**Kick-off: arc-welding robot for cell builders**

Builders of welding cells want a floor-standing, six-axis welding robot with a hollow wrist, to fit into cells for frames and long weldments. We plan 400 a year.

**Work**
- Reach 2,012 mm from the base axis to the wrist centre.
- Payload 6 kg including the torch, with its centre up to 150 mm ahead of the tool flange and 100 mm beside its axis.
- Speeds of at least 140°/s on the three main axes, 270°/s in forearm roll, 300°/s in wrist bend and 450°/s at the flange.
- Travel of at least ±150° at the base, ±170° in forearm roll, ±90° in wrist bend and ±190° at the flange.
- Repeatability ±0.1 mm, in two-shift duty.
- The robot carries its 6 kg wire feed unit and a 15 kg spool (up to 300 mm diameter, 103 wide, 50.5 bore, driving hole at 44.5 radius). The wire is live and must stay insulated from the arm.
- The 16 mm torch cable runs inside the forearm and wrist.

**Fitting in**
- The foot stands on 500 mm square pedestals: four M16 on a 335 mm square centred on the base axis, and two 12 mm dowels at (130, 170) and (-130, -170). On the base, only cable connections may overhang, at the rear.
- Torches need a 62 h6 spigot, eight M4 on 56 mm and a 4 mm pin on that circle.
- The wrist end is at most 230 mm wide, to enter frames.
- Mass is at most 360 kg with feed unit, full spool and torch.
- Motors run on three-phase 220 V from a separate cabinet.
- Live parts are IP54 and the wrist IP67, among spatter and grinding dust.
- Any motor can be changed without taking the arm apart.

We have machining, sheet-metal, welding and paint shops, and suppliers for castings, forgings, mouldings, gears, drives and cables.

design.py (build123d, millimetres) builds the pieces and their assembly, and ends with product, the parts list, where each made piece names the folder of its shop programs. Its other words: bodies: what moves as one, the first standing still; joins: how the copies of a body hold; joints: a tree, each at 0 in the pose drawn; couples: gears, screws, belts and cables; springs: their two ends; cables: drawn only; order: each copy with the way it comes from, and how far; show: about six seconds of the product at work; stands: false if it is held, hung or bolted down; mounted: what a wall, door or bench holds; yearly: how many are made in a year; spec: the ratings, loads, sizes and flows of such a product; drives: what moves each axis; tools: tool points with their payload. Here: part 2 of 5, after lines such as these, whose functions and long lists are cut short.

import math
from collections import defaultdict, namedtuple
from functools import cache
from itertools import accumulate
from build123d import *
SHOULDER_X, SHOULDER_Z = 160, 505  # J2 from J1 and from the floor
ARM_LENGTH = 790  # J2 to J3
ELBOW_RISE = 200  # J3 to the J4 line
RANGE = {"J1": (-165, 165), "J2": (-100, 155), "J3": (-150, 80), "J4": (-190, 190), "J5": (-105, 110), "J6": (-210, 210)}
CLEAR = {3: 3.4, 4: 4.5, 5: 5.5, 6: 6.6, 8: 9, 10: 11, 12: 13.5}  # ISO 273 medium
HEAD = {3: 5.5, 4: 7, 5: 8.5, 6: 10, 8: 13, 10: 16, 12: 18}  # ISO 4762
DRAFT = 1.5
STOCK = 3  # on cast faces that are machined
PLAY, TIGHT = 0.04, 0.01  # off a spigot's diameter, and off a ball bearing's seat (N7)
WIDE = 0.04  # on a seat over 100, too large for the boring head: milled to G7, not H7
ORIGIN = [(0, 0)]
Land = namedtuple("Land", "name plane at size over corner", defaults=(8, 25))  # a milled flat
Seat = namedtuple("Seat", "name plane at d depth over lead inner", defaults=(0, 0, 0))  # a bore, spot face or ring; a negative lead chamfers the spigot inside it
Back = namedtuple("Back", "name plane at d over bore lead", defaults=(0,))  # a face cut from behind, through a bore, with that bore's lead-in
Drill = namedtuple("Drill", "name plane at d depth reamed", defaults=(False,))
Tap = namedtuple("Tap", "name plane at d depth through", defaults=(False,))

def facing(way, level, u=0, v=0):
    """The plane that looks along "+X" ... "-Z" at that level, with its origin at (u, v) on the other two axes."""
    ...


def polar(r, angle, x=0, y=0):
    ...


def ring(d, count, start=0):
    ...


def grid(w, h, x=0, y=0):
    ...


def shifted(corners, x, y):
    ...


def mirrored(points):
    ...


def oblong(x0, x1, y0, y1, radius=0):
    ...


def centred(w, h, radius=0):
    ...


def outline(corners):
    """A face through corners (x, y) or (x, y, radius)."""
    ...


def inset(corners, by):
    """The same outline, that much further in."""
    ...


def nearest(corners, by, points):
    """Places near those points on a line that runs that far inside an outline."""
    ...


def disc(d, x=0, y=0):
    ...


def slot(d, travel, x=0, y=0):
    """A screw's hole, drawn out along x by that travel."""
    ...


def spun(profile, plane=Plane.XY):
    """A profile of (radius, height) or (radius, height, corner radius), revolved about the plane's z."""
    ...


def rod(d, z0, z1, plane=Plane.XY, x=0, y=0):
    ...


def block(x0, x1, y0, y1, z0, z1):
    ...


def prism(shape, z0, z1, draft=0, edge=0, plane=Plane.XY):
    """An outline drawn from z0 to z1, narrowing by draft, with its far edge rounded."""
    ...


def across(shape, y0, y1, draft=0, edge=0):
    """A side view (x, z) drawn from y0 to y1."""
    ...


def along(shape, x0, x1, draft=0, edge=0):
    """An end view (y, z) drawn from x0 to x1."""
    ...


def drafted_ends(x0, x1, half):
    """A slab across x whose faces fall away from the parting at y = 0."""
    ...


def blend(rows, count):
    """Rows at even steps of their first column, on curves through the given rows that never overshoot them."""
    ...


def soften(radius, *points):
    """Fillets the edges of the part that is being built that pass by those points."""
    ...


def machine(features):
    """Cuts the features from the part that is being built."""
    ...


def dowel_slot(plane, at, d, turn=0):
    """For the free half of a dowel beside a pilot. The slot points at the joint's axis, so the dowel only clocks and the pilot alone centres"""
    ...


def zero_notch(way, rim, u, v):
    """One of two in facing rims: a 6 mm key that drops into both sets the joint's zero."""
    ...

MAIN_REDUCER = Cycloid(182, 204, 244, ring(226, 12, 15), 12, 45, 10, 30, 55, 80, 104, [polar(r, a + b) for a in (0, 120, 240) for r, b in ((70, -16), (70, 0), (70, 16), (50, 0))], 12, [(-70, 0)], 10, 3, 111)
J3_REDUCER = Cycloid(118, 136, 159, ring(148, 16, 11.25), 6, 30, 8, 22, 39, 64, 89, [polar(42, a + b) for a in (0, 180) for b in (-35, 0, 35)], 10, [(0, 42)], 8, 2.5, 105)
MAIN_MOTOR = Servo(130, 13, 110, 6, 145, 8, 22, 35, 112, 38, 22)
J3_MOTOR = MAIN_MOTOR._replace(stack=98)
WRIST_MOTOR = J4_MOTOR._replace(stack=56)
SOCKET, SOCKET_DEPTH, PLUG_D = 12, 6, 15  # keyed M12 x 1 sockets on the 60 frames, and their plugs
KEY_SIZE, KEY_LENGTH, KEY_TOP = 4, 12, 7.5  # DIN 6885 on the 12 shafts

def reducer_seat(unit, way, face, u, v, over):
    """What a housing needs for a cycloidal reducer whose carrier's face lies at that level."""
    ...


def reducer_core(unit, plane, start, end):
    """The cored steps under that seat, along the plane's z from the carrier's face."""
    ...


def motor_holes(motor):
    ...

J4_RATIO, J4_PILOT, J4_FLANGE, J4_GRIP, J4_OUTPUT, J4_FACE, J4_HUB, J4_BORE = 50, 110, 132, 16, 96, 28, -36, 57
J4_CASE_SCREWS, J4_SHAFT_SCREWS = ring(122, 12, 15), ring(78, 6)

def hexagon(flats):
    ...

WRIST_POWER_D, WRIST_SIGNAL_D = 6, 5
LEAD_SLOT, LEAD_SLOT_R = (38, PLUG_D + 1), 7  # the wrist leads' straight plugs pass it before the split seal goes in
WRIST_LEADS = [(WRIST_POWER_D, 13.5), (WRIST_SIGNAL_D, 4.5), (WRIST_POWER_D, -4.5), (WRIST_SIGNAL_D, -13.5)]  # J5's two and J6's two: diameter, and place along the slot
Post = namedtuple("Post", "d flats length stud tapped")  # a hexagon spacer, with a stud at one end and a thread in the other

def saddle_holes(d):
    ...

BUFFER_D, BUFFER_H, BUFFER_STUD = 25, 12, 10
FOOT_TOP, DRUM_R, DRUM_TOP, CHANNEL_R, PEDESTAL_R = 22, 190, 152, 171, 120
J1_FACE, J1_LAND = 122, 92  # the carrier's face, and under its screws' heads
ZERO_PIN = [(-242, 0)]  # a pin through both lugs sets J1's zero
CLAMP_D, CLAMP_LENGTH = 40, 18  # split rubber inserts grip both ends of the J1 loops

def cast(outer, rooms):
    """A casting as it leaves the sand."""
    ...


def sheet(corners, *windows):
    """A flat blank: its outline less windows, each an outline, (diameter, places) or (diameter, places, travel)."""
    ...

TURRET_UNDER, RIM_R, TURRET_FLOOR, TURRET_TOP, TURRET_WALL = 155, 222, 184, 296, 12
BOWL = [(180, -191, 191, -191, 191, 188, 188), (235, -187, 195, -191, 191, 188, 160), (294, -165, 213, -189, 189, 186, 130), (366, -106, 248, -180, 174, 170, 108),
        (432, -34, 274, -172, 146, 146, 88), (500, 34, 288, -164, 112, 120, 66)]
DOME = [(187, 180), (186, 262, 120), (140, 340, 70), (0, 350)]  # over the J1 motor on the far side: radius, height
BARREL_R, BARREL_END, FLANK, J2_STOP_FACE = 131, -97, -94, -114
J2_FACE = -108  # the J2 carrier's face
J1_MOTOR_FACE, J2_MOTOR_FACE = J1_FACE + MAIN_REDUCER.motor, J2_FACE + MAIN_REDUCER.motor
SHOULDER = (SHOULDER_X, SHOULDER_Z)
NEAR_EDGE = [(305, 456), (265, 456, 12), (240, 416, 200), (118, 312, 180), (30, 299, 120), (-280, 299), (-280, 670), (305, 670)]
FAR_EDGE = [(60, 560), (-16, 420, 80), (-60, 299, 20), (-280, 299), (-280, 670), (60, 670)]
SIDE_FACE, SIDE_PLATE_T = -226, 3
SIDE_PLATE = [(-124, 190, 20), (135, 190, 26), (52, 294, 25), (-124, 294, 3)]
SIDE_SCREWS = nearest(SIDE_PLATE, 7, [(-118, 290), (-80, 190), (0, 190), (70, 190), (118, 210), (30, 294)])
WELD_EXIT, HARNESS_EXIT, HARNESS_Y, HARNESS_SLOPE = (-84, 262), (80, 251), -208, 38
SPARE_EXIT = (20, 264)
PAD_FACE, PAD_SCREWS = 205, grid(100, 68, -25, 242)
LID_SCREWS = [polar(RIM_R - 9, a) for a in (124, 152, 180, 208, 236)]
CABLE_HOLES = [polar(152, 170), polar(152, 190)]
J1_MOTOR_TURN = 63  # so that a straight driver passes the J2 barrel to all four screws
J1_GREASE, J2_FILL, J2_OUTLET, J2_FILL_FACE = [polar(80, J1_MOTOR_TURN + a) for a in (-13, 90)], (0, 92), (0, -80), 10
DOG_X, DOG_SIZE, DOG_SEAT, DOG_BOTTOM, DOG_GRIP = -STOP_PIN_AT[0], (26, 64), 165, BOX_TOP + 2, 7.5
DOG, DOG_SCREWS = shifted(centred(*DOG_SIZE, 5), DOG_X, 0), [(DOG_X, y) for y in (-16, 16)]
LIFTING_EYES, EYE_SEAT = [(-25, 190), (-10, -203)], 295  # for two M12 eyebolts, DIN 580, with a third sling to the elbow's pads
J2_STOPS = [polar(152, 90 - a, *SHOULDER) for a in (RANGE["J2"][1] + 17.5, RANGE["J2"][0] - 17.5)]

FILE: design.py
TURRET_CUTS = [
    Seat("underside", facing("-Z", TURRET_UNDER), ORIGIN, 2 * DRUM_R + 6, 0, 7, 0, MAIN_REDUCER.flange - 8),
    *reducer_seat(MAIN_REDUCER, "-Z", J1_FACE, 0, 0, 24),
    Seat("J1 motor bore", facing("-Z", J1_FACE + MAIN_REDUCER.length + 2), ORIGIN, MAIN_MOTOR.spigot + WIDE, 26, 0, 0.5),
    Back("J1 motor face", facing("+Z", J1_MOTOR_FACE), ORIGIN, 180, 6, MAIN_MOTOR.spigot + WIDE, 1),
    Tap("J1 motor screws", facing("-Z", J1_FACE + MAIN_REDUCER.length + 2), ring(MAIN_MOTOR.circle, 4, J1_MOTOR_TURN + 45), 8, 26, True),  # tapped through from below, as the barrel hangs over them, and sealed with thread sealant
    Seat("cable holes", facing("-Z", TURRET_UNDER), CABLE_HOLES, CLAMP_D, 33),
    Land("J1 dog seat", facing("-Z", DOG_SEAT), [(DOG_X + 6, 0)], (DOG_SIZE[0] + 14, DOG_SIZE[1] + 2), 5, 5),
    Tap("J1 dog screws", facing("-Z", DOG_SEAT), DOG_SCREWS, 10, 21, True),
    Drill("zero pin hole", facing("-Z", 164), ZERO_PIN, 6, 16, True),
    Seat("barrel end", facing("-Y", BARREL_END, *SHOULDER), ORIGIN, 2 * BARREL_R + 2, 0, 5, 0, MAIN_REDUCER.flange - 12),
    *reducer_seat(MAIN_REDUCER, "-Y", J2_FACE, *SHOULDER, 46),
    zero_notch("-Y", BARREL_END, SHOULDER_X + BARREL_R - 4, SHOULDER_Z),
    Seat("J2 motor bore", facing("-Y", J2_FACE + MAIN_REDUCER.length + 2, *SHOULDER), ORIGIN, MAIN_MOTOR.spigot + WIDE, 27, 0, 0.5),
    Land("side plate face", facing("-Y", SIDE_FACE), [(0, 240)], (390, 240)),
    Tap("side plate screws", facing("-Y", SIDE_FACE), SIDE_SCREWS, 4, 9),
    Land("J2 motor face", facing("+Y", J2_MOTOR_FACE, *SHOULDER), ORIGIN, (136, 136), 8, 9),
    Seat("J2 motor bore", facing("+Y", J2_MOTOR_FACE, *SHOULDER), ORIGIN, MAIN_MOTOR.spigot + WIDE, 1, 0, 1),
    Tap("J2 motor screws", facing("+Y", J2_MOTOR_FACE, *SHOULDER), motor_holes(MAIN_MOTOR), 8, 14),
    Land("spool pad", facing("+Y", PAD_FACE), [(-30, 272)], (270, 166), 8, 9),
    Tap("spool bracket screws", facing("+Y", PAD_FACE), PAD_SCREWS, 8, 14),
    Land("lid face", facing("+Z", TURRET_TOP), [(-190, 0)], (200, 520), 16, 9),
    Tap("lid screws", facing("+Z", TURRET_TOP), LID_SCREWS, 4, 9),
    Seat("eyebolt seats", facing("+Z", EYE_SEAT), LIFTING_EYES, 32, 0, 8),
    Tap("eyebolt threads", facing("+Z", EYE_SEAT), LIFTING_EYES, 12, 22),
    Land("flat to stand on", facing("+Z", SHOULDER_Z + BARREL_R - 3), [(SHOULDER_X, -40)], (110, 160), 4, 9),
]
TURRET_DRAINS = [Drill("drains", facing("+Z", TURRET_FLOOR), [polar(199, a) for a in (135, 163, 197, 225)], 6.6, 24)]
TURRET_GREASE = [Tap("J1 grease holes", facing("+Z", J1_MOTOR_FACE), J1_GREASE, 8, 23, True),
                 Tap("J2 grease inlet", facing("+Y", J2_FILL_FACE, *SHOULDER), [J2_FILL], 8, J2_FILL_FACE + 27, True), Tap("J2 grease outlet", facing("+Y", 0, *SHOULDER), [J2_OUTLET], 8, 27, True)]


def bowl(wall, rise):
    rows = [(max(BOWL[0][0], TURRET_FLOOR * bool(wall)), *BOWL[0][1:]), *BOWL[1:-1], (BOWL[-1][0] + rise, *BOWL[-1][1:])]
    return Solid.make_loft([outline(inset([(back, far, r), (front + 0.022 * far, far, r_far), (front + 0.022 * near, near, near - 2), (back, near, r)], wall)).outer_wire().moved(Location((0, 0, z)))
                            for z, back, front, far, near, r, r_far in blend(rows, 8)])


def barrel():
    """The J2 housing, with a rim round the motor and a boss for the grease inlet."""
    body = spun([(0, 0), (BARREL_R - 14, 0, 3), (BARREL_R - 12, -16, 4), (BARREL_R - 0.5, -16, 4), (BARREL_R, 0), (BARREL_R - 1.8, STOCK - BARREL_END), (0, STOCK - BARREL_END)], facing("-Y", 0, *SHOULDER))
    return body + across(shifted(oblong(-13, 13, J2_FILL[1] - 13, BARREL_R - 5, 10), *SHOULDER), -1, J2_FILL_FACE, 5)


@cache
def turret_outer():
    with BuildPart() as turret:
        add(bowl(0, 0) & block(-300, 400, FLANK, 300, 0, 700))
        add(spun([(0, 180), *DOME]) & block(-300, 400, -300, -60, 0, 700))
        rim = spun([(0, 140), (DRUM_R, 140), (DRUM_R + 1, 162, 3), (RIM_R, 164, 5), (RIM_R, TURRET_FLOOR, 6), (170, TURRET_FLOOR + 5), (0, TURRET_FLOOR + 5)])
        add(rim & drafted_ends(TURRET_UNDER - 6, 300, 250).rotate(Axis.Y, -90))
        add(rod(2 * RIM_R - 4, 176, TURRET_TOP + 10) & block(-300, -92, -300, 300, 0, 700))  # cable box
        add(barrel())
        add(across([(-128, 176, 20), (150, 176, 30), (52, 303, 25), (-128, 303, 5)], -90, SIDE_FACE - STOCK, 1))  # side box
        add(across(oblong(-102, 44, 176, 298, 6), 100, PAD_FACE + STOCK, 1))
        add([across(oblong(-266, -200, 164, 179, 3), 0, side * 20, 3) for side in (1, -1)])  # J1 zero mark
        for x, z in J2_STOPS:
            turn = math.degrees(math.atan2(z - SHOULDER_Z, x - SHOULDER_X))
            add(across([(*polar(18, turn + a, x, z), 3) for a in (43, 137, 223, 317)], FLANK + 6, J2_STOP_FACE, 3))
        soften(10, (151, 119, 187))
    return turret.part


@cache
def turret_rooms():
    """The open bowl with the cable and side boxes, and the two reducers' seats."""
    with BuildPart() as room:
        add(bowl(TURRET_WALL, 8) & block(-300, 400, FLANK + TURRET_WALL, 300, 0, 700))
        add(spun([(0, TURRET_FLOOR), (174, TURRET_FLOOR), (173, 258, 108), (132, 328, 58), (0, 338)]) & block(-300, 400, -300, -50, 0, 700))
        add(rod(2 * RIM_R - 32, TURRET_FLOOR, TURRET_TOP + 14) & block(-300, -104, -300, 300, 0, 700))
        add(across([(-110, 204, 8), (108, 204, 12), (44, 282, 14), (-110, 282, 6)], -100, SIDE_FACE - 35, 1))
        add(across([(*polar(30, HARNESS_SLOPE + a, *HARNESS_EXIT), 3) for a in (37, 143, 217, 323)], HARNESS_Y + 18, SIDE_FACE - 35, 1))
        add(across(NEAR_EDGE, 0, 250, 1))
        add([across(FAR_EDGE, 0, -205, 1), across([(-60, 380), (-42, 380), (58, 490), (58, 520), (-60, 520)], 0, FLANK + TURRET_WALL + 1, 1)])
        add(barrel(), mode=Mode.SUBTRACT)
        add(across(shifted(centred(32, 70, 10), LIFTING_EYES[1][0], EYE_SEAT + 4), -170, SIDE_FACE + 4, 1), mode=Mode.SUBTRACT)  # under the far eyebolt
        add(spun([(0, 170), (131, 170), (129, J1_MOTOR_FACE - 12, 8), (90, J1_MOTOR_FACE - 12, 3), (88, J1_MOTOR_FACE + STOCK), (0, J1_MOTOR_FACE + STOCK)]), mode=Mode.SUBTRACT)
        add(Solid.revolve(Plane.XZ * outline(oblong(116, 126, 200, TURRET_TOP + STOCK)), 70, Axis.Z).rotate(Axis.Z, 145), mode=Mode.SUBTRACT)  # the cable box's inner wall
    return (room.part, reducer_core(MAIN_REDUCER, facing("+Z", J1_FACE), -10, MAIN_REDUCER.motor + STOCK), reducer_core(MAIN_REDUCER, facing("+Y", J2_FACE, *SHOULDER), -25, -J2_FACE))


def make_turret():
    with BuildPart() as turret:
        add(cast(turret_outer(), turret_rooms()))
        machine(TURRET_CUTS + TURRET_DRAINS + TURRET_GREASE)
    return turret.part


DOG_CUTS = [Seat("screw heads", facing("-Z", DOG_BOTTOM), DOG_SCREWS, HEAD[10] + 1, DOG_SEAT - DOG_BOTTOM - DOG_GRIP), Drill("screw holes", facing("-Z", DOG_SEAT - DOG_GRIP), DOG_SCREWS, CLEAR[10], DOG_GRIP)]


def make_stop_dog():
    with BuildPart() as dog:
        add(prism(DOG, DOG_BOTTOM, DOG_SEAT))
        machine(DOG_CUTS)
    return dog.part


def make_cable_clamp(hole, *cables, size=(CLAMP_D, CLAMP_LENGTH)):
    """A split rubber insert for the hole at that place, which grips cables of (diameter, places)."""
    with BuildPart() as clamp:
        extrude(sheet(disc(size[0] + 1.2), *((d, shifted(spots, -hole[0], -hole[1])) for d, spots in cables)), size[1])
    return clamp.part


LID_T = 3


def turret_lid_blank():
    inner, outer, half = 114, RIM_R - 2, 61
    rim = Wire([Edge.make_three_point_arc(polar(outer, 180 - half), (-outer, 0), polar(outer, 180 + half)), Edge.make_line(polar(outer, 180 + half), polar(inner, 215)),
                Edge.make_three_point_arc(polar(inner, 215), (-inner, 0), polar(inner, 145)), Edge.make_line(polar(inner, 145), polar(outer, 180 - half))])
    return sheet(Face(rim), (CLEAR[4], LID_SCREWS))


def make_turret_lid():
    with BuildPart() as lid:
        extrude(turret_lid_blank(), LID_T, dir=(0, 0, 1))
    return lid.part


def side_plate_blank():
    return sheet(SIDE_PLATE, (CLEAR[4], SIDE_SCREWS), (24, [WELD_EXIT]), (16.5, [SPARE_EXIT]))


def make_side_plate():
    with BuildPart() as plate:
        extrude(side_plate_blank(), SIDE_PLATE_T)
    return plate.part


# Bent brackets: a web on z = 0 with flanges folded up. A flange starts at a line of the web's outline and lists its holes as (d, along, height, travel of a slot).
Fold = namedtuple("Fold", "start end height holes")


def fold_plane(fold):
    """On the line where the bend begins: x outward, y up, z along the line."""
    way = (Vector(*fold.end) - Vector(*fold.start)).normalized()
    return Plane((*fold.end, 0), (way.Y, -way.X, 0), -way), math.dist(fold.start, fold.end)


def bend_up(fold, t, radius):
    """Adds a flange to the part that is being built."""
    plane, width = fold_plane(fold)
    add(prism([(0, 0), (radius + t, 0, radius + t), (radius + t, fold.height), (radius, fold.height), (radius, t, radius), (0, t)], 0, width, plane=plane))
    for d, s, height, travel in fold.holes:
        add(prism(slot(d, travel), radius - 1, radius + t + 1, plane=Plane(plane.from_local_coords((0, height, width - s)), plane.z_dir, plane.x_dir)), mode=Mode.SUBTRACT)


# Spool bracket and spool: x to the rear, y up, z out from the pad.
SPOOL_PLACE = Plane((0, PAD_FACE, 0), (-1, 0, 0), (0, 1, 0))
SPOOL_AT, SPOOL_T, SPOOL_BEND, SPOOL_TOP, CONDUIT_AT = (232, 372), 8, 8, 564, (335, 77)  # the wire's inlet lies over the spool's middle
HUB_SCREWS = ring(76, 3, 15)
SPOOL_FOLD = Fold((387, SPOOL_TOP - SPOOL_T - SPOOL_BEND), (285, SPOOL_TOP - SPOOL_T - SPOOL_BEND), 94, [(16.5, 387 - CONDUIT_AT[0], CONDUIT_AT[1], 0)])
SPOOL_WEB = [(-40, 195, 6), (132, 195, 20), (387, 459, 10), SPOOL_FOLD.start, SPOOL_FOLD.end, (285, 498, 10), (78, 291, 20), (-40, 291, 6)]
SPOOL_HOLES = [(CLEAR[8], [(-x, z) for x, z in PAD_SCREWS] + shifted(HUB_SCREWS, *SPOOL_AT))]
SPOOL_D, SPOOL_WIDTH, GUARD_MOUTH, GUARD_T = 272, 103, 310, 2  # the mouth passes an S300 spool as well, ISO 544
# The spool is clamped on a plastic hub, which insulates the live wire and turns on a fixed spindle between two friction washers. A spring of 120 N, set by a self-locking screw, gives about 1.2 N m of drag
SPINDLE_D, SPINDLE_FLATS, SPINDLE_FACE, SPINDLE_END, BRAKE_FLOOR = 30, 26, 12, 97, 86
FRICTION_WASHER, PRESSURE_T, SPRING_WASHER = (SPINDLE_D + 0.5, 41, 1.5), 3, (13, 37, 3)  # the last to ISO 7093
SPRING_WIRE, SPRING_D, SPRING_COILS, SPRING_FREE, SPRING_FITTED = 3, 38, 3, 43, 24
HUB_D, HUB_PITCH, HUB_BACK, HUB_FLANGE, DRIVE_PIN = 50, 1.5, SPINDLE_FACE + FRICTION_WASHER[2], 20, [(44.5, 0)]  # for a bore of 50.5 and a driving hole of 10 at 44.5, ISO 544
SPOOL_FACE = HUB_FLANGE + SPOOL_WIDTH
HUB_TIP, HUB_RELIEF = SPOOL_FACE + 10, (HUB_D / 2 - 1.2, SPOOL_FACE - 7, SPOOL_FACE - 4)
HUB_BORE_R, HUB_ROOM_R = SPINDLE_D / 2 + 0.15, FRICTION_WASHER[1] / 2 + 0.5
SPOOL_HUB = [(HUB_BORE_R + 0.5, HUB_BACK), (53.5, HUB_BACK), (54, HUB_BACK + 0.5), (54, HUB_FLANGE), (HUB_D / 2, HUB_FLANGE), (HUB_D / 2, HUB_TIP - 1), (HUB_D / 2 - 1, HUB_TIP), (HUB_ROOM_R, HUB_TIP),
             (HUB_ROOM_R, BRAKE_FLOOR), (HUB_BORE_R, BRAKE_FLOOR), (HUB_BORE_R, HUB_BACK + 0.5)]
HUB_PIN_HOLE = Drill("drive pin hole", facing("+Z", HUB_FLANGE), DRIVE_PIN, 8, HUB_FLANGE - HUB_BACK + 1)
SPINDLE = [(0, GUARD_T), (46.5, GUARD_T), (47, GUARD_T + 0.5), (47, SPINDLE_FACE), (SPINDLE_D / 2, SPINDLE_FACE), (SPINDLE_D / 2, SPINDLE_END - 1), (SPINDLE_D / 2 - 1, SPINDLE_END), (0, SPINDLE_END)]
SPINDLE_CUTS = [Land("flats", facing("+Z", BRAKE_FLOOR), [(side * (SPINDLE_FLATS / 2 + 8), 0) for side in (1, -1)], (16, 48), SPINDLE_END - BRAKE_FLOOR + 1, 7),
                Tap("brake screw", facing("+Z", SPINDLE_END), ORIGIN, 12, 28), Tap("bracket screws", facing("+Z", SPINDLE_FACE), HUB_SCREWS, 8, SPINDLE_FACE - GUARD_T, True)]


def make_spool_bracket():
    with BuildPart() as bracket:
        extrude(sheet(SPOOL_WEB, *SPOOL_HOLES), SPOOL_T)
        bend_up(SPOOL_FOLD, SPOOL_T, SPOOL_BEND)
    return bracket.part


def make_spool_spindle():
    with BuildPart() as spindle:
        revolve(Plane.XZ * outline(SPINDLE), Axis.Z)
        machine(SPINDLE_CUTS)
    return spindle.part


def make_spool_hub():
    with BuildPart() as hub:
        revolve(Plane.XZ * outline(SPOOL_HUB), Axis.Z)
        add(spun(oblong(HUB_RELIEF[0], HUB_D, *HUB_RELIEF[1:])), mode=Mode.SUBTRACT)
        machine([HUB_PIN_HOLE])
    return hub.part


def pressure_washer_blank():
    """Slides on the spindle's flats, so that the spool can't turn spring and screw."""
    hole = disc(FRICTION_WASHER[0]) & outline(centred(SPINDLE_FLATS + 0.5, 2 * SPINDLE_D))
    return Face(disc(FRICTION_WASHER[1]).outer_wire(), [hole.faces()[0].outer_wire()])


def make_pressure_washer():
    with BuildPart() as washer:
        extrude(pressure_washer_blank(), PRESSURE_T, dir=(0, 0, 1))
    return washer.part


def make_brake_spring():
    with BuildPart() as spring:
        extrude(sheet(disc(SPRING_D), (SPRING_D - 2 * SPRING_WIRE, ORIGIN)), SPRING_FITTED)
    return spring.part


def make_wire_spool():
    r = SPOOL_D / 2
    with BuildPart() as spool:
        add(spun([(25.5, HUB_FLANGE), (r, HUB_FLANGE, 2), (r, SPOOL_FACE - 2, 3), (72, SPOOL_FACE - 2), (70, SPOOL_FACE), (25.5, SPOOL_FACE)]))
        machine([Drill("driving hole", facing("-Z", HUB_FLANGE), DRIVE_PIN, 10, 25)])
    return spool.part


def make_spool_guard():
    """The wire leaves by a window as wide as the winding."""
    rim, mouth = SPOOL_FACE + 7, GUARD_MOUTH / 2
    with BuildPart() as guard:
        add(spun([(0, 0), (168, 0, 6), (166, rim, 8), (mouth, rim), (mouth, rim - GUARD_T), (166 - GUARD_T, rim - GUARD_T, 6), (168 - GUARD_T, GUARD_T, 4), (0, GUARD_T)]))
        add(across(oblong(76, 142, HUB_FLANGE, SPOOL_FACE - 4, 8), 20, 170), mode=Mode.SUBTRACT)
        machine([Drill("screws", facing("+Z", GUARD_T), HUB_SCREWS, CLEAR[8], GUARD_T)])
    return guard.part


def make_spool_nut():
    with BuildPart() as nut:
        add(spun([(HUB_D / 2, 0), (32, 0), (31, 15, 3), (0, 15), (0, 12), (HUB_D / 2, 12)]))
    return nut.part


BEND_GUARD, BEND_GUARD_LENGTH = Pos(0, 0, 18) * Rot(-12, 0, 0), 96  # it leans with the conduit


def make_conduit_fitting():
    with BuildPart() as fitting:
        add(spun([(3, -20), (8, -20), (8, 0), (14, 0), (13.2, 22), (3, 22)]))
        add(spun([(4.5, 0), (12.8, 0), (9, BEND_GUARD_LENGTH), (4.5, BEND_GUARD_LENGTH)]).moved(BEND_GUARD))
    return fitting.part


def make_wire_inlet():
    """The conduit fitting's nut: its bell mouth takes the wire from either side of the spool."""
    with BuildPart() as inlet:
        extrude(outline(hexagon(24)), 22)
        add(spun([(0, 0), (8, 0), (8, 13), (2.5, 13), (2.5, 22, 8), (12, 22), (12, 23), (0, 23)]), mode=Mode.SUBTRACT)
    return inlet.part


# ---------------------------------------------------------------- lower arm
# Rows: height over J2, back, front, inner face, outer face, crown of the inner face.
ARM_ROWS = [(0, -124, 124, -110, -169, 2), (60, -126, 108, -115, -173, 2), (110, -126, 90, -120, -186, 3), (165, -126, 73, -129, -206, 5), (270, -124, 53, -144, -232, 9), (390, -121, 38, -147, -243, 9),
            (490, -115, 38, -146, -238, 9), (570, -109, 46, -141, -222, 8), (670, -101, 67, -126, -196, 4), (730, -96, 81, -120, -186, 2), (ARM_LENGTH, -90, 90, -118, -180, 2)]
ARM_PARTING, ARM_WALL = -166, 9
LOW_HUB_R, LOW_HUB_FACE, LOW_LAND = 129, -101, -133
TOP_HUB_R, SKIRT_END, J3_FACE, TOP_LAND = 95, -85, -119, -139
TOP = (0, ARM_LENGTH)
WINDOWS = [[(-110, 20), (108, 20), (30, 232, 55), (-100, 232, 62)], [(-80, 600, 55), (36, 600, 45), (76, 775), (-80, 775)]]
HARNESS_D, WELD_D = 32, 14  # the sleeve is 29 inside, round a bundle of 25.5
HARNESS_CLAMPS, HARNESS_CLAMP_Y = [(-26, 199), (-22, 632)], -156
WELD_CLAMPS, WELD_CLAMP_Y = [(-35, 261), (-28, 547)], -237
J2_BLOCK, J2_BLOCK_Y, J2_BLOCK_HALF, J2_BLOCK_FACE = 152, -110, 18, -96
J3_BLOCK_ANGLE, J3_BLOCK_FACE = 35, SKIRT_END  # behind the arm's line
J3_ZERO = [polar(102, 270 - J3_BLOCK_ANGLE)]  # a pin through the block into the elbow sets J3's zero
ARM_CUTS = [
    Seat("shoulder face", facing("+Y", LOW_HUB_FACE), ORIGIN, 2 * LOW_HUB_R + 2, 0, 5, 0, MAIN_REDUCER.carrier - 12),
    Seat("J2 carrier seat", facing("+Y", LOW_HUB_FACE), ORIGIN, MAIN_REDUCER.carrier + WIDE, LOW_HUB_FACE - J2_FACE, 18, 1),
    zero_notch("+Y", LOW_HUB_FACE, LOW_HUB_R - 6, 0),
    Seat("elbow face", facing("+Y", J3_FACE + 4, *TOP), ORIGIN, 150, 0, 5, 0, J3_REDUCER.carrier - 20),
    Seat("J3 carrier seat", facing("+Y", J3_FACE + 4, *TOP), ORIGIN, J3_REDUCER.carrier + WIDE, 4, 5, 1),
    Seat("J2 screw land", facing("-Y", LOW_LAND), ORIGIN, 162, 0, 5, 0, 78),
    Seat("J3 screw land", facing("-Y", TOP_LAND, *TOP), ORIGIN, 106, 0, 5, 0, 62),
    Land("harness clamp pads", facing("-Y", HARNESS_CLAMP_Y), HARNESS_CLAMPS, (HARNESS_D + 50, 24), 6, 9),
    Land("welding cable pads", facing("-Y", WELD_CLAMP_Y), WELD_CLAMPS, (90, 30), 5, 9),
]
ARM_HOLES = [
    Drill("J2 carrier screws", facing("-Y", LOW_LAND), MAIN_REDUCER.taps, CLEAR[12], J2_FACE - LOW_LAND + 1),
    Drill("J3 carrier screws", facing("-Y", TOP_LAND, *TOP), J3_REDUCER.taps, CLEAR[10], J3_FACE - TOP_LAND + 1),
    dowel_slot(facing("+Y", J2_FACE), mirrored(MAIN_REDUCER.dowel_at), MAIN_REDUCER.dowel),
    dowel_slot(facing("+Y", J3_FACE, *TOP), mirrored(J3_REDUCER.dowel_at), J3_REDUCER.dowel, 90),
    Drill("zero pin hole", facing("+Y", J3_BLOCK_FACE, *TOP), J3_ZERO, 6, 52, True),
    Tap("accessory thread", facing("+Y", J2_BLOCK_FACE), [(0, J2_BLOCK + 18)], 6, 10),
    Tap("J2 grease drain", facing("+Y", J2_FACE), ORIGIN, 8, J2_FACE - LOW_LAND + STOCK, True),
    Tap("J3 grease drain", facing("+Y", J3_FACE, *TOP), ORIGIN, 8, J3_FACE - TOP_LAND + STOCK, True),
    Tap("harness clamp screws", facing("-Y", HARNESS_CLAMP_Y), [(x + u, z) for x, z in HARNESS_CLAMPS for u, _ in saddle_holes(HARNESS_D)], 6, 26, True),  # through, to hold the arm on the mill
    Tap("welding cable clamp screws", facing("-Y", WELD_CLAMP_Y), [(x + u, z) for x, z in WELD_CLAMPS for u, _ in saddle_holes(WELD_D)], 6, 24, True),
    *(Tap("buffers", facing(way, side * J2_BLOCK_HALF), [(J2_BLOCK_Y, J2_BLOCK)], 8, BUFFER_STUD + 1) for way, side in (("+X", 1), ("-X", -1))),
]


def arm_section(z, back, front, near, far, crown, wall):
    back, front, near, far, mid = back + wall, front - wall, near - wall, far + wall, (back + front) / 2
    ridge = (mid, near, 0.7 * (front - mid) ** 2 / crown)
    if wall:
        corners = [(back + 2, far, 7), (front - 2, far, 7), (front, near - crown, 6), ridge, (back, near - crown, 6)]
    else:
        out, inward, corner = 0.04 * (ARM_PARTING - far), 0.04 * (near - ARM_PARTING), min(14, 0.7 * (ARM_PARTING - far))
        corners = [(back, ARM_PARTING), (back + out, far, corner), (front - out, far, corner), (front, ARM_PARTING), (front - inward, near - crown, 8), ridge, (back + inward, near - crown, 8)]
    return outline(corners).outer_wire().moved(Location((0, 0, z)))


def hub(r, near, far, plane):
    return spun([(0, -near), (r - 0.03 * (near - ARM_PARTING), -near, 4), (r, -ARM_PARTING), (r - 0.04 * (ARM_PARTING - far), -far, 3), (0, -far)], plane)

@cache
def arm_outer():
    with BuildPart() as arm:
        add(Solid.make_loft([arm_section(*row, 0) for row in blend(ARM_ROWS, 17)]))
        add(hub(LOW_HUB_R, LOW_HUB_FACE + STOCK, -175, facing("-Y", 0)))
        add(hub(TOP_HUB_R, SKIRT_END, -183, facing("-Y", 0, *TOP)))
        add([across(shifted(centred(62, 24, 5), *at), -215, WELD_CLAMP_Y - STOCK, 3) for at in WELD_CLAMPS])
        add(across(oblong(-J2_BLOCK_HALF - 0.6, J2_BLOCK_HALF + 0.6, J2_BLOCK - 15, J2_BLOCK + 30, 3), -138, J2_BLOCK_FACE, DRAFT))
        add(across([(*polar(r, 270 - J3_BLOCK_ANGLE + a, *TOP), 3) for r, a in ((88, -9), (116, -8), (116, 8), (88, 9))], -130, J3_BLOCK_FACE, DRAFT))
        soften(5, *((x, -229, z - 11) for x, z in WELD_CLAMPS), (-J2_BLOCK_HALF, -129, J2_BLOCK))
        add(spun([(0, J3_FACE + 7), (82, J3_FACE + 7, 4), (83.5, SKIRT_END + 1), (0, SKIRT_END + 1)], facing("+Y", 0, *TOP)), mode=Mode.SUBTRACT)
    return arm.part


@cache
def arm_rooms():
    """The cable way inside the arm, which opens in a window over each hub."""
    with BuildPart() as room:
        add(Solid.make_loft([arm_section(*row, ARM_WALL) for row in list(blend(ARM_ROWS, 17))[2:-1]]))
        add([across(window, -160, -270, 1) for window in WINDOWS])
        for r, land, at in ((LOW_HUB_R - 11, LOW_LAND, (0, 0)), (TOP_HUB_R - 10, TOP_LAND, TOP)):
            add(spun([(0, STOCK - land), (r, STOCK - land, 6), (r - 3, 265), (0, 265)], facing("-Y", 0, *at)))
        add([across(shifted(centred(HARNESS_D + 46, 21, 9), *at), -120, HARNESS_CLAMP_Y - STOCK) for at in HARNESS_CLAMPS], mode=Mode.SUBTRACT)
    return (room.part,)


def make_lower_arm():
    with BuildPart() as arm:
        add(cast(arm_outer(), arm_rooms()))
        machine(ARM_CUTS + ARM_HOLES)
    return arm.part


# ---------------------------------------------------------------- belts and pulleys, HTD 5M
BELT_PITCH, BELT_WIDTH, SMALL_TEETH, LARGE_TEETH = 5, 9, 24, 48
GROOVE_DEPTH, GROOVE_R, GROOVE_TIP_R = 2.1, 1.65, 0.5  # for the H5M tooth of ISO 13050: 3.05 wide, with a root fillet of 0.43
BELTS = {"J4": 400, "J5": 840, "J6": 1000}
PULLEY_FACE, PULLEY_RIM, PULLEY_BOSS = 11, 1.5, 0.5
PULLEY_SET, KEYWAY_TOP = PULLEY_BOSS + PULLEY_FACE / 2, KEY_TOP + 0.3


def tip_radius(teeth):
    return round(teeth * BELT_PITCH / math.pi / 2 - 0.57, 2)


def belt_span(length, small, large):
    """The centre distance for a belt of that length."""
    free, step = (length - BELT_PITCH * (small + large) / 2) / 4, BELT_PITCH * (large - small) / math.pi
    return round(free + math.sqrt(free ** 2 - step ** 2 / 8), 1)


def make_belt(span, first, second):
    """From a pulley at the origin to one on x."""
    def loop(a, b):
        lean = math.degrees(math.acos((a - b) / span))
        return Wire([Edge.make_three_point_arc(polar(a, lean), (-a, 0), polar(a, -lean)), Edge.make_line(polar(a, -lean), polar(b, -lean, span)),
                     Edge.make_three_point_arc(polar(b, -lean, span), (span + b, 0), polar(b, lean, span)), Edge.make_line(polar(b, lean, span), polar(a, lean))])
    a, b = tip_radius(first) + 0.03, tip_radius(second) + 0.03
    with BuildPart() as belt:
        extrude(Face(loop(a + 1.7, b + 1.7), [loop(a, b)]), BELT_WIDTH, dir=(0, 0, 1))
    return belt.part


def groove_centres(teeth):
    """Of a groove on the x axis: the centre of its round bottom, and of the rounded tooth tip on its +y side."""
    bottom, tip = tip_radius(teeth) - GROOVE_DEPTH + GROOVE_R, tip_radius(teeth) - GROOVE_TIP_R
    return Vector(bottom, 0), Vector(*polar(tip, math.degrees(math.acos((bottom ** 2 + tip ** 2 - (GROOVE_R + GROOVE_TIP_R) ** 2) / (2 * bottom * tip)))))


def cut_grooves(teeth, z0, z1):
    bottom, tip = groove_centres(teeth)
    inward, outward = (bottom - tip).normalized(), tip.normalized()
    flank, corner, land = (tip + way.normalized() * GROOVE_TIP_R for way in (inward, inward + outward, outward))
    side = [Edge.make_three_point_arc(flank, corner, land), Edge.make_line(land, land + outward * 4)]
    mouth = [Edge.make_three_point_arc(flank, bottom - Vector(GROOVE_R, 0), (flank.X, -flank.Y)), Edge.make_line(side[1] @ 1, side[1].mirror(Plane.XZ) @ 1)]
    groove = prism(Face(Wire([*side, *mouth, *(edge.mirror(Plane.XZ) for edge in side)])), z0, z1)
    add([groove.rotate(Axis.Z, (k + 0.5) * 360 / teeth) for k in range(teeth)], mode=Mode.SUBTRACT)


def pulley_profile():
    r, bore, rim = tip_radius(SMALL_TEETH), WRIST_MOTOR.shaft / 2, PULLEY_BOSS + PULLEY_FACE
    return [(bore + 0.3, 0), (7.5, 0), (7.5, PULLEY_BOSS), (r, PULLEY_BOSS), (r, rim), (r + 2.5, rim), (r + 2.5, rim + PULLEY_RIM), (bore + 0.3, rim + PULLEY_RIM), (bore, rim + PULLEY_RIM - 0.3), (bore, 0.3)]


PULLEY_TAP = [Tap("set screw", facing("+X", tip_radius(SMALL_TEETH)), [(0, PULLEY_SET)], 4, tip_radius(SMALL_TEETH) - 4, True)]


def make_pulley():
    with BuildPart() as pulley:
        revolve(Plane.XZ * outline(pulley_profile()), Axis.Z)
        cut_grooves(SMALL_TEETH, -1, PULLEY_BOSS + PULLEY_FACE)
        add(block(0, KEYWAY_TOP, -KEY_SIZE / 2, KEY_SIZE / 2, -1, 2 * PULLEY_FACE), mode=Mode.SUBTRACT)
        machine(PULLEY_TAP)
    return pulley.part


MOTOR_PLATE, MOTOR_PLATE_T, PLATE_SCREWS, MOTOR_WINDOW = centred(90, 60, 10), 4, grid(76, 22), 64
MOTOR_PLATE_TAPS = [Tap("motor screws", facing("+Z", MOTOR_PLATE_T), motor_holes(WRIST_MOTOR), 4, MOTOR_PLATE_T, True)]


def motor_plate_blank():
    slot = [(*polar(v, 135, *polar(u, 45)), r) for u, v, r in centred(8.5, CLEAR[4], 2.2)]
    return sheet(MOTOR_PLATE, (WRIST_MOTOR.spigot + 0.3, ORIGIN), *(shifted(slot, *at) for at in PLATE_SCREWS))


def make_motor_plate():
    with BuildPart() as plate:
        extrude(motor_plate_blank(), MOTOR_PLATE_T)
        machine(MOTOR_PLATE_TAPS)
    return plate.part


# ---------------------------------------------------------------- elbow
J4_LINE = (0, ELBOW_RISE)
ELBOW_WEB = [(-112, 86, 8), (-112, -108, 95), (40, -108, 100), (300, 130), (290, 190), (138, 190), (130, 122, 20), (72, 86, 30)]
WEB_NEAR, WEB_FAR, J4_BARREL_R, NOSE_R, NOSE, J4_SEAT = 28, -50, 72, 75, 313, 290
J3_MOTOR_FACE = J3_FACE + J3_REDUCER.motor
MOTOR_POCKET = [(-95, 75, 25), (-95, -95, 72), (80, -95, 72), (80, 75, 20)]
WEB_POCKET = [(92, -42, 8), (262, 112, 8), (140, 112, 12), (92, 84, 8)]
WEB_FLOOR, LEAD_HOLE, LEAD_HOLE_D = WEB_FAR + 11, (183, 97), 28  # the leads of J3 and J4 pass the web under the cover, clear of the lower arm's sweep
WEB_LEADS = [(d, polar(r, a, *LEAD_HOLE)) for d, r, a in ((10, 5.5, 250), (5, 8.5, 330), (6, 7.5, 130), (5, 8.5, 50))]  # power and encoder of J3, and of J4
DRIVE_FACE, J4_PLATE_X, J4_BEARING_X, DRIVE_FRONT = 120, 145, 142, 157
J4_SPAN = belt_span(BELTS["J4"], SMALL_TEETH, LARGE_TEETH)
DRIVE_CASE = [(-72, -79, 69), (148, -51, 22), (148, 51, 22), (-72, 79, 69)]  # y, and z from the J4 line
DRIVE_SCREWS = nearest(DRIVE_CASE, 5, [(64, 70), (64, -70), (-50, 50), (-50, -50)])
J4_BEARING = (65, 85, 10)  # 6813
J4_KEEPERS = ring(J4_BEARING[1] + 8, 3)  # washers over its outer ring take the wave generator's thrust
WRIST_LEAD_Y = -54.5
WINDOW_FLOOR, BLOCK_AT, BLOCK_SCREWS = -25, (216, 134), [(-29, 0), (29, 0)]  # the wrist leads' socket block
ACCESSORY_PADS, PAD_TOP = (176, 246), 280
FRAME_FACE, COVER_FRAME = -76, oblong(158, 298, 108, 272, 32)
FRAME_SCREWS = nearest(COVER_FRAME, 5.5, [(190, 272), (262, 272), (298, 230), (298, 150), (255, 108), (158, 205)])
SPOUT_AT, SPOUT_SLOPE = (156, 91), 50
SPOUT = [(*polar(v, SPOUT_SLOPE + 90, *polar(u, SPOUT_SLOPE, *SPOUT_AT)), 13) for u, v in ((0, 36), (0, -38), (90, -42), (90, 38))]
BRACKET_FACE, BRACKET_SCREWS = -108, [(-36, z) for z in (10, 36, 62)]
FEEDER_FLOOR, POST_SCREWS, J3_GREASE = 104, [(-30, 2), (-30, 16)], [(-42, -18)]
J3_STOPS = [polar(108, 270 - J3_BLOCK_ANGLE + a) for a in (RANGE["J3"][1] + 17, RANGE["J3"][0] - 17)]
ELBOW_CUTS = [
    Seat("J3 reducer face", facing("-Y", J3_FACE + J3_REDUCER.over), ORIGIN, 262, 0, 5, 0, J3_REDUCER.case - 12),
    *reducer_seat(J3_REDUCER, "-Y", J3_FACE, 0, 0, 5)[1:],
    Seat("J3 motor bore", facing("-Y", J3_FACE + J3_REDUCER.length + 2), ORIGIN, J3_MOTOR.spigot + WIDE, 28, 0, 0.5),
    Tap("J3 stop screws", facing("-Y", J3_FACE + J3_REDUCER.over), J3_STOPS, 12, 26),
    Drill("zero pin hole", facing("-Y", J3_FACE + J3_REDUCER.over), J3_ZERO, 6, 12, True),
    Land("cover frame", facing("-Y", FRAME_FACE), [(220, 177)], (206, 236), 8, 9),
    Tap("cover screws", facing("-Y", FRAME_FACE), FRAME_SCREWS, 4, 10),
    Land("J3 motor face", facing("+Y", J3_MOTOR_FACE), ORIGIN, (134, 134), 5, 9),
    Seat("J3 motor bore", facing("+Y", J3_MOTOR_FACE), ORIGIN, J3_MOTOR.spigot + WIDE, 1, 0, 1),
    Tap("J3 motor screws", facing("+Y", J3_MOTOR_FACE), motor_holes(J3_MOTOR), 8, 14),
    zero_notch("+Y", NOSE_R, NOSE - 2, ELBOW_RISE),
    Seat("nose", facing("+X", NOSE, *J4_LINE), ORIGIN, 2 * NOSE_R + 6, 0, 7, 0, 120),
    Seat("J4 flange seat", facing("+X", NOSE, *J4_LINE), ORIGIN, J4_FLANGE + 4, NOSE - J4_SEAT),
    Seat("J4 reducer bore", facing("+X", J4_SEAT, *J4_LINE), ORIGIN, J4_PILOT + WIDE, 25, 0, 1),
    Tap("J4 reducer screws", facing("+X", J4_SEAT, *J4_LINE), J4_CASE_SCREWS, 5, 11),
    Land("drive cover face", facing("-X", DRIVE_FACE, *J4_LINE), [(38, 0)], (260, 146), 8, 9),
    Tap("drive cover screws", facing("-X", DRIVE_FACE, *J4_LINE), DRIVE_SCREWS, 4, 10),
    Seat("J4 bearing face", facing("-X", J4_BEARING_X, *J4_LINE), ORIGIN, 107, 0, 5),
    Seat("J4 bearing seat", facing("-X", J4_BEARING_X, *J4_LINE), ORIGIN, J4_BEARING[1] - TIGHT, J4_BEARING[2], 0, 0.5),
    Tap("guide posts", facing("-X", J4_BEARING_X, *J4_LINE), J4_KEEPERS, 4, 9),
    Land("wrist lead slot", facing("-X", DRIVE_FRONT + 5, *J4_LINE), [(WRIST_LEAD_Y, 0)], LEAD_SLOT[::-1], DRIVE_FRONT - J4_BEARING_X + 9, LEAD_SLOT_R),
    Land("motor plate seat", facing("-X", J4_PLATE_X, *J4_LINE), [(J4_SPAN, 0)], (64, 92), J4_PLATE_X - DRIVE_FACE + 1, 9),
    Land("motor window", facing("-X", DRIVE_FRONT + 2, *J4_LINE), [(J4_SPAN, 0)], (MOTOR_WINDOW, MOTOR_WINDOW), DRIVE_FRONT + 2 - J4_PLATE_X, 7),
    Tap("motor plate screws", facing("-X", J4_PLATE_X, *J4_LINE), [(J4_SPAN + v, u) for u, v in PLATE_SCREWS], 4, 13, True),
    Land("bracket pad", facing("-X", BRACKET_FACE), [(-11, 20)], (120, 170), 10, 9),
    Tap("bracket screws", facing("-X", BRACKET_FACE), BRACKET_SCREWS, 6, 14),
    Tap("J3 grease hole", facing("-X", BRACKET_FACE), J3_GREASE, 8, 12),
    Drill("J3 lubrication way", facing("-X", BRACKET_FACE), J3_GREASE, 6, 60),
    Land("feeder post", facing("+Z", FEEDER_FLOOR), [(-30, -11)], (50, 110), 6, 9),
    Tap("feeder plate screws", facing("+Z", FEEDER_FLOOR), POST_SCREWS, 6, 16),
    Land("accessory pads", facing("+Z", PAD_TOP), [(x, 0) for x in ACCESSORY_PADS], (30, 90), 5, 9),
    Tap("accessory and eyebolt threads", facing("+Z", PAD_TOP), [(x, y) for x in ACCESSORY_PADS for y in (-21, 21)], 8, 13),
    Tap("socket block screws", facing("-Y", WINDOW_FLOOR, *BLOCK_AT), BLOCK_SCREWS, 4, 9),
]
ELBOW_TIES = [Drill("cable tie holes", facing("-Y", WEB_FAR), [(104, -8), (108, 82), (150, 40), (222, 88)], 6.6, 14)]
ELBOW_LEAD_WAY = [Drill("lead hole", facing("-Y", WEB_FAR), [LEAD_HOLE], LEAD_HOLE_D, WEB_FLOOR - WEB_FAR + 1)]


@cache
def elbow_outer():
    with BuildPart() as elbow:
        add([across(ELBOW_WEB, 0, WEB_NEAR, DRAFT), across(ELBOW_WEB, 0, WEB_FAR, DRAFT)])
        add(spun([(0, 150), (J4_BARREL_R - 1, 150), (J4_BARREL_R, 280), (NOSE_R, 288, 6), (NOSE_R, NOSE + STOCK), (0, NOSE + 5)], facing("+X", 0, *J4_LINE)))
        wedge = [(DRIVE_FACE - STOCK, 160), (DRIVE_FACE - 6, 0), (DRIVE_FACE - STOCK, -160), (DRIVE_FRONT - 3, -160), (DRIVE_FRONT, 0), (DRIVE_FRONT - 3, 160)]
        add(along(shifted(DRIVE_CASE, *J4_LINE), 100, 170) & prism(wedge, 100, 300))
        add(across(disc(168), WEB_FAR + 5, J3_FACE + J3_REDUCER.over - STOCK, DRAFT))
        for x, z in J3_STOPS + J3_ZERO:
            end, turn = math.hypot(x, z) + 15, math.degrees(math.atan2(z, x))
            add(across([(*polar(r, turn + a), c) for r, a, c in ((70, -16, 0), (end, -7, 12), (end, 7, 12), (70, 16, 0))], 0, J3_FACE + J3_REDUCER.over - STOCK, 1))
        add([across(inset(frame, -1), 0, FRAME_FACE - STOCK, 1) for frame in (COVER_FRAME, SPOUT)])
        for end in (WEB_NEAR - 3, WEB_FAR + 3):
            add(across(oblong(-42, -18, 80, FEEDER_FLOOR + 4, 3), 0, end, DRAFT))
        add([across(oblong(x - 12, x + 12, 260, PAD_TOP + 4, 4), 0, end, 3) for x in ACCESSORY_PADS for end in (32, -32)])
        soften(3, (218, WEB_NEAR, 134))
        soften(6, (228, WEB_FAR, 108), (-79, WEB_FAR, -29), (79, WEB_FAR, 29))
        soften(3, (298, -74, 186))
    return elbow.part


@cache
def elbow_rooms():
    """The J4 barrel with its belt case and side opening, the pockets on the motor side, and the J3 reducer's seat."""
    with BuildPart() as barrel_room:
        add(spun([(0, 130), (39, 130), (39, DRIVE_FRONT), (63, DRIVE_FRONT, 4), (63, J4_SEAT - 24, 4), (J4_PILOT / 2 - STOCK, J4_SEAT - 24), (J4_PILOT / 2 - STOCK, J4_SEAT + STOCK), (J4_FLANGE / 2 - 1, J4_SEAT + STOCK),
                  (J4_FLANGE / 2 - 1, NOSE + 35), (0, NOSE + 38)], facing("+X", 0, *J4_LINE)))
        add(along(shifted(inset(DRIVE_CASE, 7), *J4_LINE), 90, J4_BEARING_X - STOCK) & prism([(95, 160), (92, 0), (95, -160), (170, -160), (170, 160)], 100, 300))
        add(across(oblong(170, J4_SEAT - 27, 124, 259, 16), WINDOW_FLOOR, FRAME_FACE - 30, 1))
        add(across(inset(SPOUT, 6), FRAME_FACE - 30, WEB_FAR, 1))
        add([rod(13, DRIVE_FACE - 6, DRIVE_FRONT, facing("+X", 0, *J4_LINE), *at) for at in DRIVE_SCREWS], mode=Mode.SUBTRACT)
    with BuildPart() as pockets:
        add([across(MOTOR_POCKET, J3_MOTOR_FACE + STOCK, WEB_NEAR + 30, 1), across(WEB_POCKET, WEB_FLOOR, WEB_NEAR + 25, 1)])
        add(reducer_core(J3_REDUCER, facing("+Y", J3_FACE), 0, J3_REDUCER.motor + 6) & across(disc(J3_REDUCER.case), J3_FACE + 8, 0))
    return barrel_room.part, *pockets.part.solids()


def make_elbow():
    with BuildPart() as elbow:
        add(cast(elbow_outer(), elbow_rooms()))
        machine(ELBOW_CUTS + ELBOW_TIES + ELBOW_LEAD_WAY)
    return elbow.part


# Cast covers stand on z = 0; their screws sit in scallops of the wall. "body" gives the outside, or with a wall the hollow.
Cover = namedtuple("Cover", "corners height body screws grip")
COVER_WALL, COVER_DRAFT, SCALLOP = 4, 2, 10


def cap(corners, height, edge, wall):
    return prism(inset(corners, wall - 0.1), -STOCK, height - wall, COVER_DRAFT, edge - wall)


def scallop_radius(cover):
    return SCALLOP / 2 + 0.018 * (cover.height + 1 - cover.grip)


def cover_outer(cover):
    rim, r = outline(cover.corners).outer_wire(), scallop_radius(cover)
    scallop = prism(oblong(-r, 20, -r, r, r - 0.3), cover.height + 1, cover.grip, 1)
    with BuildPart() as outer:
        add(cover.body(0))
        for at in cover.screws:
            out = rim.distance_to_with_closest_points(Vertex(*at, 0))[1] - Vector(at)
            add(scallop.moved(Plane((*at, 0), out.normalized(), (0, 0, 1)).location), mode=Mode.SUBTRACT)
    return outer.part


def cover_room(cover):
    with BuildPart() as room:
        add(cover.body(COVER_WALL))
        add([prism(disc(2 * scallop_radius(cover) + 7, *at), cover.height, -STOCK - 1, 1) for at in cover.screws], mode=Mode.SUBTRACT)
    return room.part


def cover_cuts(cover):
    box = outline(cover.corners).bounding_box()
    return [Land("joint face", facing("-Z", 0), [(box.center().X, box.center().Y)], (box.size.X + 130, box.size.Y + 130), 5), Drill("screw holes", facing("-Z", 0), cover.screws, CLEAR[4], cover.grip + 2)]


def make_cover(cover, *more):
    with BuildPart() as shell:
        add(cast(cover_outer(cover), [cover_room(cover)]))
        machine([*cover_cuts(cover), *more])
    return shell.part


MOUTH_Z, MOUTH_TILT = 52, 30  # the spout's end is bevelled, to aim the sleeve out over the lower arm's hub
MOUTH = Plane(Plane((*SPOUT_AT, MOUTH_Z), (0, 0, 1), (*polar(-1, SPOUT_SLOPE), 0)).location * Pos(0, 0, -1.5) * Rot(0, MOUTH_TILT, 0) * Pos(23, 3, 0))
SPOUT_HOLE = Drill("harness hole", MOUTH, ORIGIN, HARNESS_D + 4, 6)
REAR_WALL = Plane(facing("-X", COVER_FRAME[0][0] - 0.1, 0, -STOCK).location * Rot(COVER_DRAFT, 0, 0))
FEEDER_UNIONS, CONTROL_EXIT = [(228, 23), (182, 23)], (159, 23)  # shielding gas and air; the feeder's control lead
REAR_HOLES = [Drill("union holes", REAR_WALL, FEEDER_UNIONS, 12.5, COVER_WALL + 1), Drill("control lead hole", REAR_WALL, [CONTROL_EXIT], 12, COVER_WALL + 1)]
ELBOW_COVER_H, DRIVE_COVER_H, TORCH_CABLE_D = 96, 28, 16
GUIDE_FACE, GUIDE_D, GUIDE_T, GUIDE_SCREWS = DRIVE_COVER_H + 3, 78, 5, ring(64, 4, 45)


def elbow_cap(wall):
    return cap(COVER_FRAME, ELBOW_COVER_H, 22, wall) + (cap(SPOUT, ELBOW_COVER_H, 9, wall) - prism(centred(120, 120), -wall, 60, plane=MOUTH))


def drive_cap(wall):
    body = cap(DRIVE_CASE, DRIVE_COVER_H, 10, wall)
    return body if wall else body + prism(disc(GUIDE_D + 3), DRIVE_COVER_H - 1, GUIDE_FACE + 2, 10)


ELBOW_COVER = Cover(COVER_FRAME, ELBOW_COVER_H, elbow_cap, FRAME_SCREWS, 8)
DRIVE_COVER = Cover(DRIVE_CASE, DRIVE_COVER_H, drive_cap, DRIVE_SCREWS, 8)
DRIVE_COVER_CUTS = [Seat("guide face", facing("+Z", GUIDE_FACE), ORIGIN, GUIDE_D + 6, 0, 3), Seat("torch cable hole", facing("+Z", GUIDE_FACE), ORIGIN, 50, 8),  # it passes the cable's end fittings
                    Tap("guide screws", facing("+Z", GUIDE_FACE), GUIDE_SCREWS, 4, GUIDE_FACE - DRIVE_COVER_H + COVER_WALL, True)]


def make_elbow_cover():
    return make_cover(ELBOW_COVER, SPOUT_HOLE, *REAR_HOLES)


def make_drive_cover():
    return make_cover(DRIVE_COVER, *DRIVE_COVER_CUTS)


def cable_guide_blank():
    """One of two halves, between which the torch cable turns and slides."""
    half = (disc(GUIDE_D) - disc(TORCH_CABLE_D + 2)) & outline(oblong(-GUIDE_D, GUIDE_D, 0.2, GUIDE_D))
    return sheet(half.faces()[0], (CLEAR[4], GUIDE_SCREWS[:2]))


def make_cable_guide():
    with BuildPart() as guide:
        extrude(cable_guide_blank(), GUIDE_T, dir=(0, 0, 1))
    return guide.part


BLOCK_H, BLOCK_INLET, BLOCK_ROWS = 22, -18, (0, 20)  # a row for power and brakes, and one for the encoders
BLOCK_SOCKETS = [facing("+Z", BLOCK_H, x, y) for x in (17, -1) for y in BLOCK_ROWS]


def make_socket_block():
    """Ends the two harnesses' cores for J5 and J6 in four sockets."""
    with BuildPart() as housing:
        add([prism(centred(66, 16, 3), 0, 4), prism(oblong(-25, 25, BLOCK_ROWS[0] - 8, BLOCK_ROWS[1] + 8, 3), 0, BLOCK_H), *(rod(12, BLOCK_H, BLOCK_H + 10, Plane.XY, BLOCK_INLET, y) for y in BLOCK_ROWS)])
        add([rod(SOCKET, -SOCKET_DEPTH - 0.5, 0, plane) for plane in BLOCK_SOCKETS], mode=Mode.SUBTRACT)
        machine([Drill("screws", facing("+Z", 4), BLOCK_SCREWS, CLEAR[4], 4)])
    return housing.part


# J4 input shaft, its pulley and the guard tube, along z as far forward as they lie in the elbow
J4_COLLAR_X, J4_PULLEY_X, J4_PULLEY_SEAT, J4_SHAFT_END = 113, 125, 63, J4_SEAT + J4_HUB
J4_SHAFT = [(J4_BORE / 2, J4_COLLAR_X), (J4_PULLEY_SEAT / 2 - 0.5, J4_COLLAR_X), (J4_PULLEY_SEAT / 2 - 0.03, J4_COLLAR_X + 1), (J4_PULLEY_SEAT / 2 - 0.03, J4_BEARING_X - 1), (J4_BEARING[0] / 2 + 0.005, J4_BEARING_X),
            (J4_BEARING[0] / 2 + 0.005, J4_BEARING_X + J4_BEARING[2]), (34.5, J4_BEARING_X + J4_BEARING[2]), (34.5, J4_SHAFT_END - 6), (43, J4_SHAFT_END - 6), (43, J4_SHAFT_END),
            (31 - PLAY / 2, J4_SHAFT_END), (31 - PLAY / 2, J4_SHAFT_END + 2.5), (30.5, J4_SHAFT_END + 3), (J4_BORE / 2, J4_SHAFT_END + 3)]
J4_SHAFT_HOLES = [Drill("screw holes", facing("+Z", J4_SHAFT_END), J4_SHAFT_SCREWS, CLEAR[4], 6)]
J4_TIP, J4_RIM_X, J4_COLLAR_R = tip_radius(LARGE_TEETH), J4_PULLEY_X + PULLEY_FACE, 40
J4_PULLEY = [(J4_PULLEY_SEAT / 2, J4_COLLAR_X), (J4_COLLAR_R, J4_COLLAR_X), (J4_COLLAR_R, J4_PULLEY_X), (J4_TIP, J4_PULLEY_X), (J4_TIP, J4_RIM_X), (35, J4_RIM_X), (35, J4_BEARING_X),
             (J4_BEARING[0] / 2 + 0.3, J4_BEARING_X), (J4_PULLEY_SEAT / 2, J4_BEARING_X - 1.3)]  # it slides on against the bearing, and two set screws hold it
J4_PULLEY_TAPS = [Tap("set screws", facing(way, J4_COLLAR_R), [(0, J4_COLLAR_X + 4)], 4, J4_COLLAR_R - J4_PULLEY_SEAT / 2 + 1, True) for way in ("+X", "+Y")]
EXTENSION_REAR = 315
J4_OUT_X, GUARD_COLLAR, GUARD_END = J4_SEAT + J4_FACE, 66, J4_COLLAR_X - 0.5
GUARD_TUBE = [(25, GUARD_END), (26.5, GUARD_END), (27, GUARD_END + 0.5), (27, J4_OUT_X), (GUARD_COLLAR / 2 - 0.1, J4_OUT_X), (GUARD_COLLAR / 2 - 0.1, J4_OUT_X + 3), (26, J4_OUT_X + 3), (25, J4_OUT_X + 2)]
# A fixed guide on three posts covers the running ends of shaft, pulley and tube: the wrist leads are tied to its skirt, and turn round its nose into the bore.
GUIDE_POST, SKIRT_R, NOSE_X, GUIDE_LAND = Post(4, 7, 18, 8, 10), 51.5, 105, 117
SKIRT_X = J4_BEARING_X - 1 - GUIDE_POST.length
LEAD_GUIDE = [(24, GUARD_END - 1), (24, NOSE_X + 4.5, 3), (29.5, NOSE_X, 6), (SKIRT_R, NOSE_X, 13), (SKIRT_R, SKIRT_X), (J4_COLLAR_R + 1.5, SKIRT_X), (J4_COLLAR_R + 1.5, GUARD_END - 1)]
LEAD_GUIDE_CUTS = [Seat("screw heads", facing("-Z", NOSE_X), J4_KEEPERS, 7.5, GUIDE_LAND - NOSE_X), Drill("screw holes", facing("-Z", GUIDE_LAND), J4_KEEPERS, CLEAR[4], SKIRT_X - GUIDE_LAND)]


def make_j4_input_shaft():
    with BuildPart() as shaft:
        revolve(Plane.XZ * outline(J4_SHAFT), Axis.Z)
        machine(J4_SHAFT_HOLES)
    return shaft.part


def make_j4_pulley():
    with BuildPart() as pulley:
        revolve(Plane.XZ * outline(J4_PULLEY), Axis.Z)
        cut_grooves(LARGE_TEETH, J4_PULLEY_X, J4_RIM_X + 1)
        machine(J4_PULLEY_TAPS)
    return pulley.part


def make_guard_tube():
    with BuildPart() as tube:
        revolve(Plane.XZ * outline(GUARD_TUBE), Axis.Z)
    return tube.part


def make_lead_guide():
    with BuildPart() as guide:
        revolve(Plane.XZ * outline(LEAD_GUIDE), Axis.Z)
        machine(LEAD_GUIDE_CUTS)
    return guide.part


def make_cable_tie():
    """Round the guide's skirt and over the four wrist leads."""
    def loop(out):
        r, back, half = SKIRT_R + out, WRIST_LEAD_Y - WRIST_POWER_D / 2 - out, WRIST_LEADS[0][1] + WRIST_POWER_D / 2
        foot, other = polar(r, 135), polar(r, -135)
        return Wire([Edge.make_three_point_arc(foot, (r, 0), other), *Wire.make_polygon([other, (back, -half), (back, half), foot], close=False).edges()])
    with BuildPart() as tie:
        extrude(Face(loop(1.02), [loop(0.02)]), 2.5, dir=(0, 0, 1))
    return tie.part


# Feeder bracket (a side view, folded to the far side), its plate, and the bought wire feeder.
BRACKET_T, BRACKET_BEND, BRACKET_Y, FEEDER_PLATE_T = 4, 4, -14, 6
BRACKET_TURN = BRACKET_T + BRACKET_BEND
PLATE_HOLDS, FEEDER_TRAVEL = grid(40, 34, -157.5, -49), 10  # plate and feeder slide in slots, to set the torch cable's slack
FEEDER_SCREWS = grid(110, 72, -55, -28)
BRACKET_FOLDS = [Fold((BRACKET_FACE - BRACKET_TURN, -6), (BRACKET_FACE - BRACKET_TURN, 78), 35, [(CLEAR[6], z + 6, BRACKET_Y - y, 0) for y, z in BRACKET_SCREWS]),
                 Fold((-122, FEEDER_FLOOR - BRACKET_TURN), (-193, FEEDER_FLOOR - BRACKET_TURN), 64, [(CLEAR[6], -122 - x, BRACKET_Y - y, FEEDER_TRAVEL) for x, y in PLATE_HOLDS])]
BRACKET_WEB = [(-134, -6, 4), BRACKET_FOLDS[0].start, BRACKET_FOLDS[0].end, (-122, 78, 5), BRACKET_FOLDS[1].start, BRACKET_FOLDS[1].end, (-193, 54, 8)]
FEEDER_PLATE_TAPS = [Tap("bracket screws", facing("+Z", FEEDER_PLATE_T), PLATE_HOLDS, 6, FEEDER_PLATE_T, True)]
FEEDER_REAR, FEEDER_FRONT, FEEDER_FAR, FEEDER_NEAR, FEEDER_BOTTOM, FEEDER_TOP = -183, 26, -108, 32, 118, 287
FEEDER_SECTION = [(FEEDER_FAR, FEEDER_BOTTOM, 5), (FEEDER_NEAR, FEEDER_BOTTOM, 3), (FEEDER_NEAR, FEEDER_TOP - 18, 8), (FEEDER_NEAR - 22, FEEDER_TOP, 8), (FEEDER_FAR, FEEDER_TOP, 5)]
FEEDER_TAPS = [Tap("plate screws", facing("-Z", FEEDER_FLOOR + FEEDER_PLATE_T), FEEDER_SCREWS, 6, 10)]
FEEDER_WINDOW, FEEDER_LATCH, FEEDER_TERMINAL = oblong(-150, -26, 160, 232, 4), (-88, 160), (-84, 141)
FEEDER_PORTS = [(-62, 132), (-46, 132), (-58, 150)]  # shielding gas, air, control
FEED_ROLLS = grid(44, 30.2, -80, ELBOW_RISE)
FEEDER_CASE_SCREWS = [(FEEDER_FAR + 8, z) for z in (172, 216, 262)]
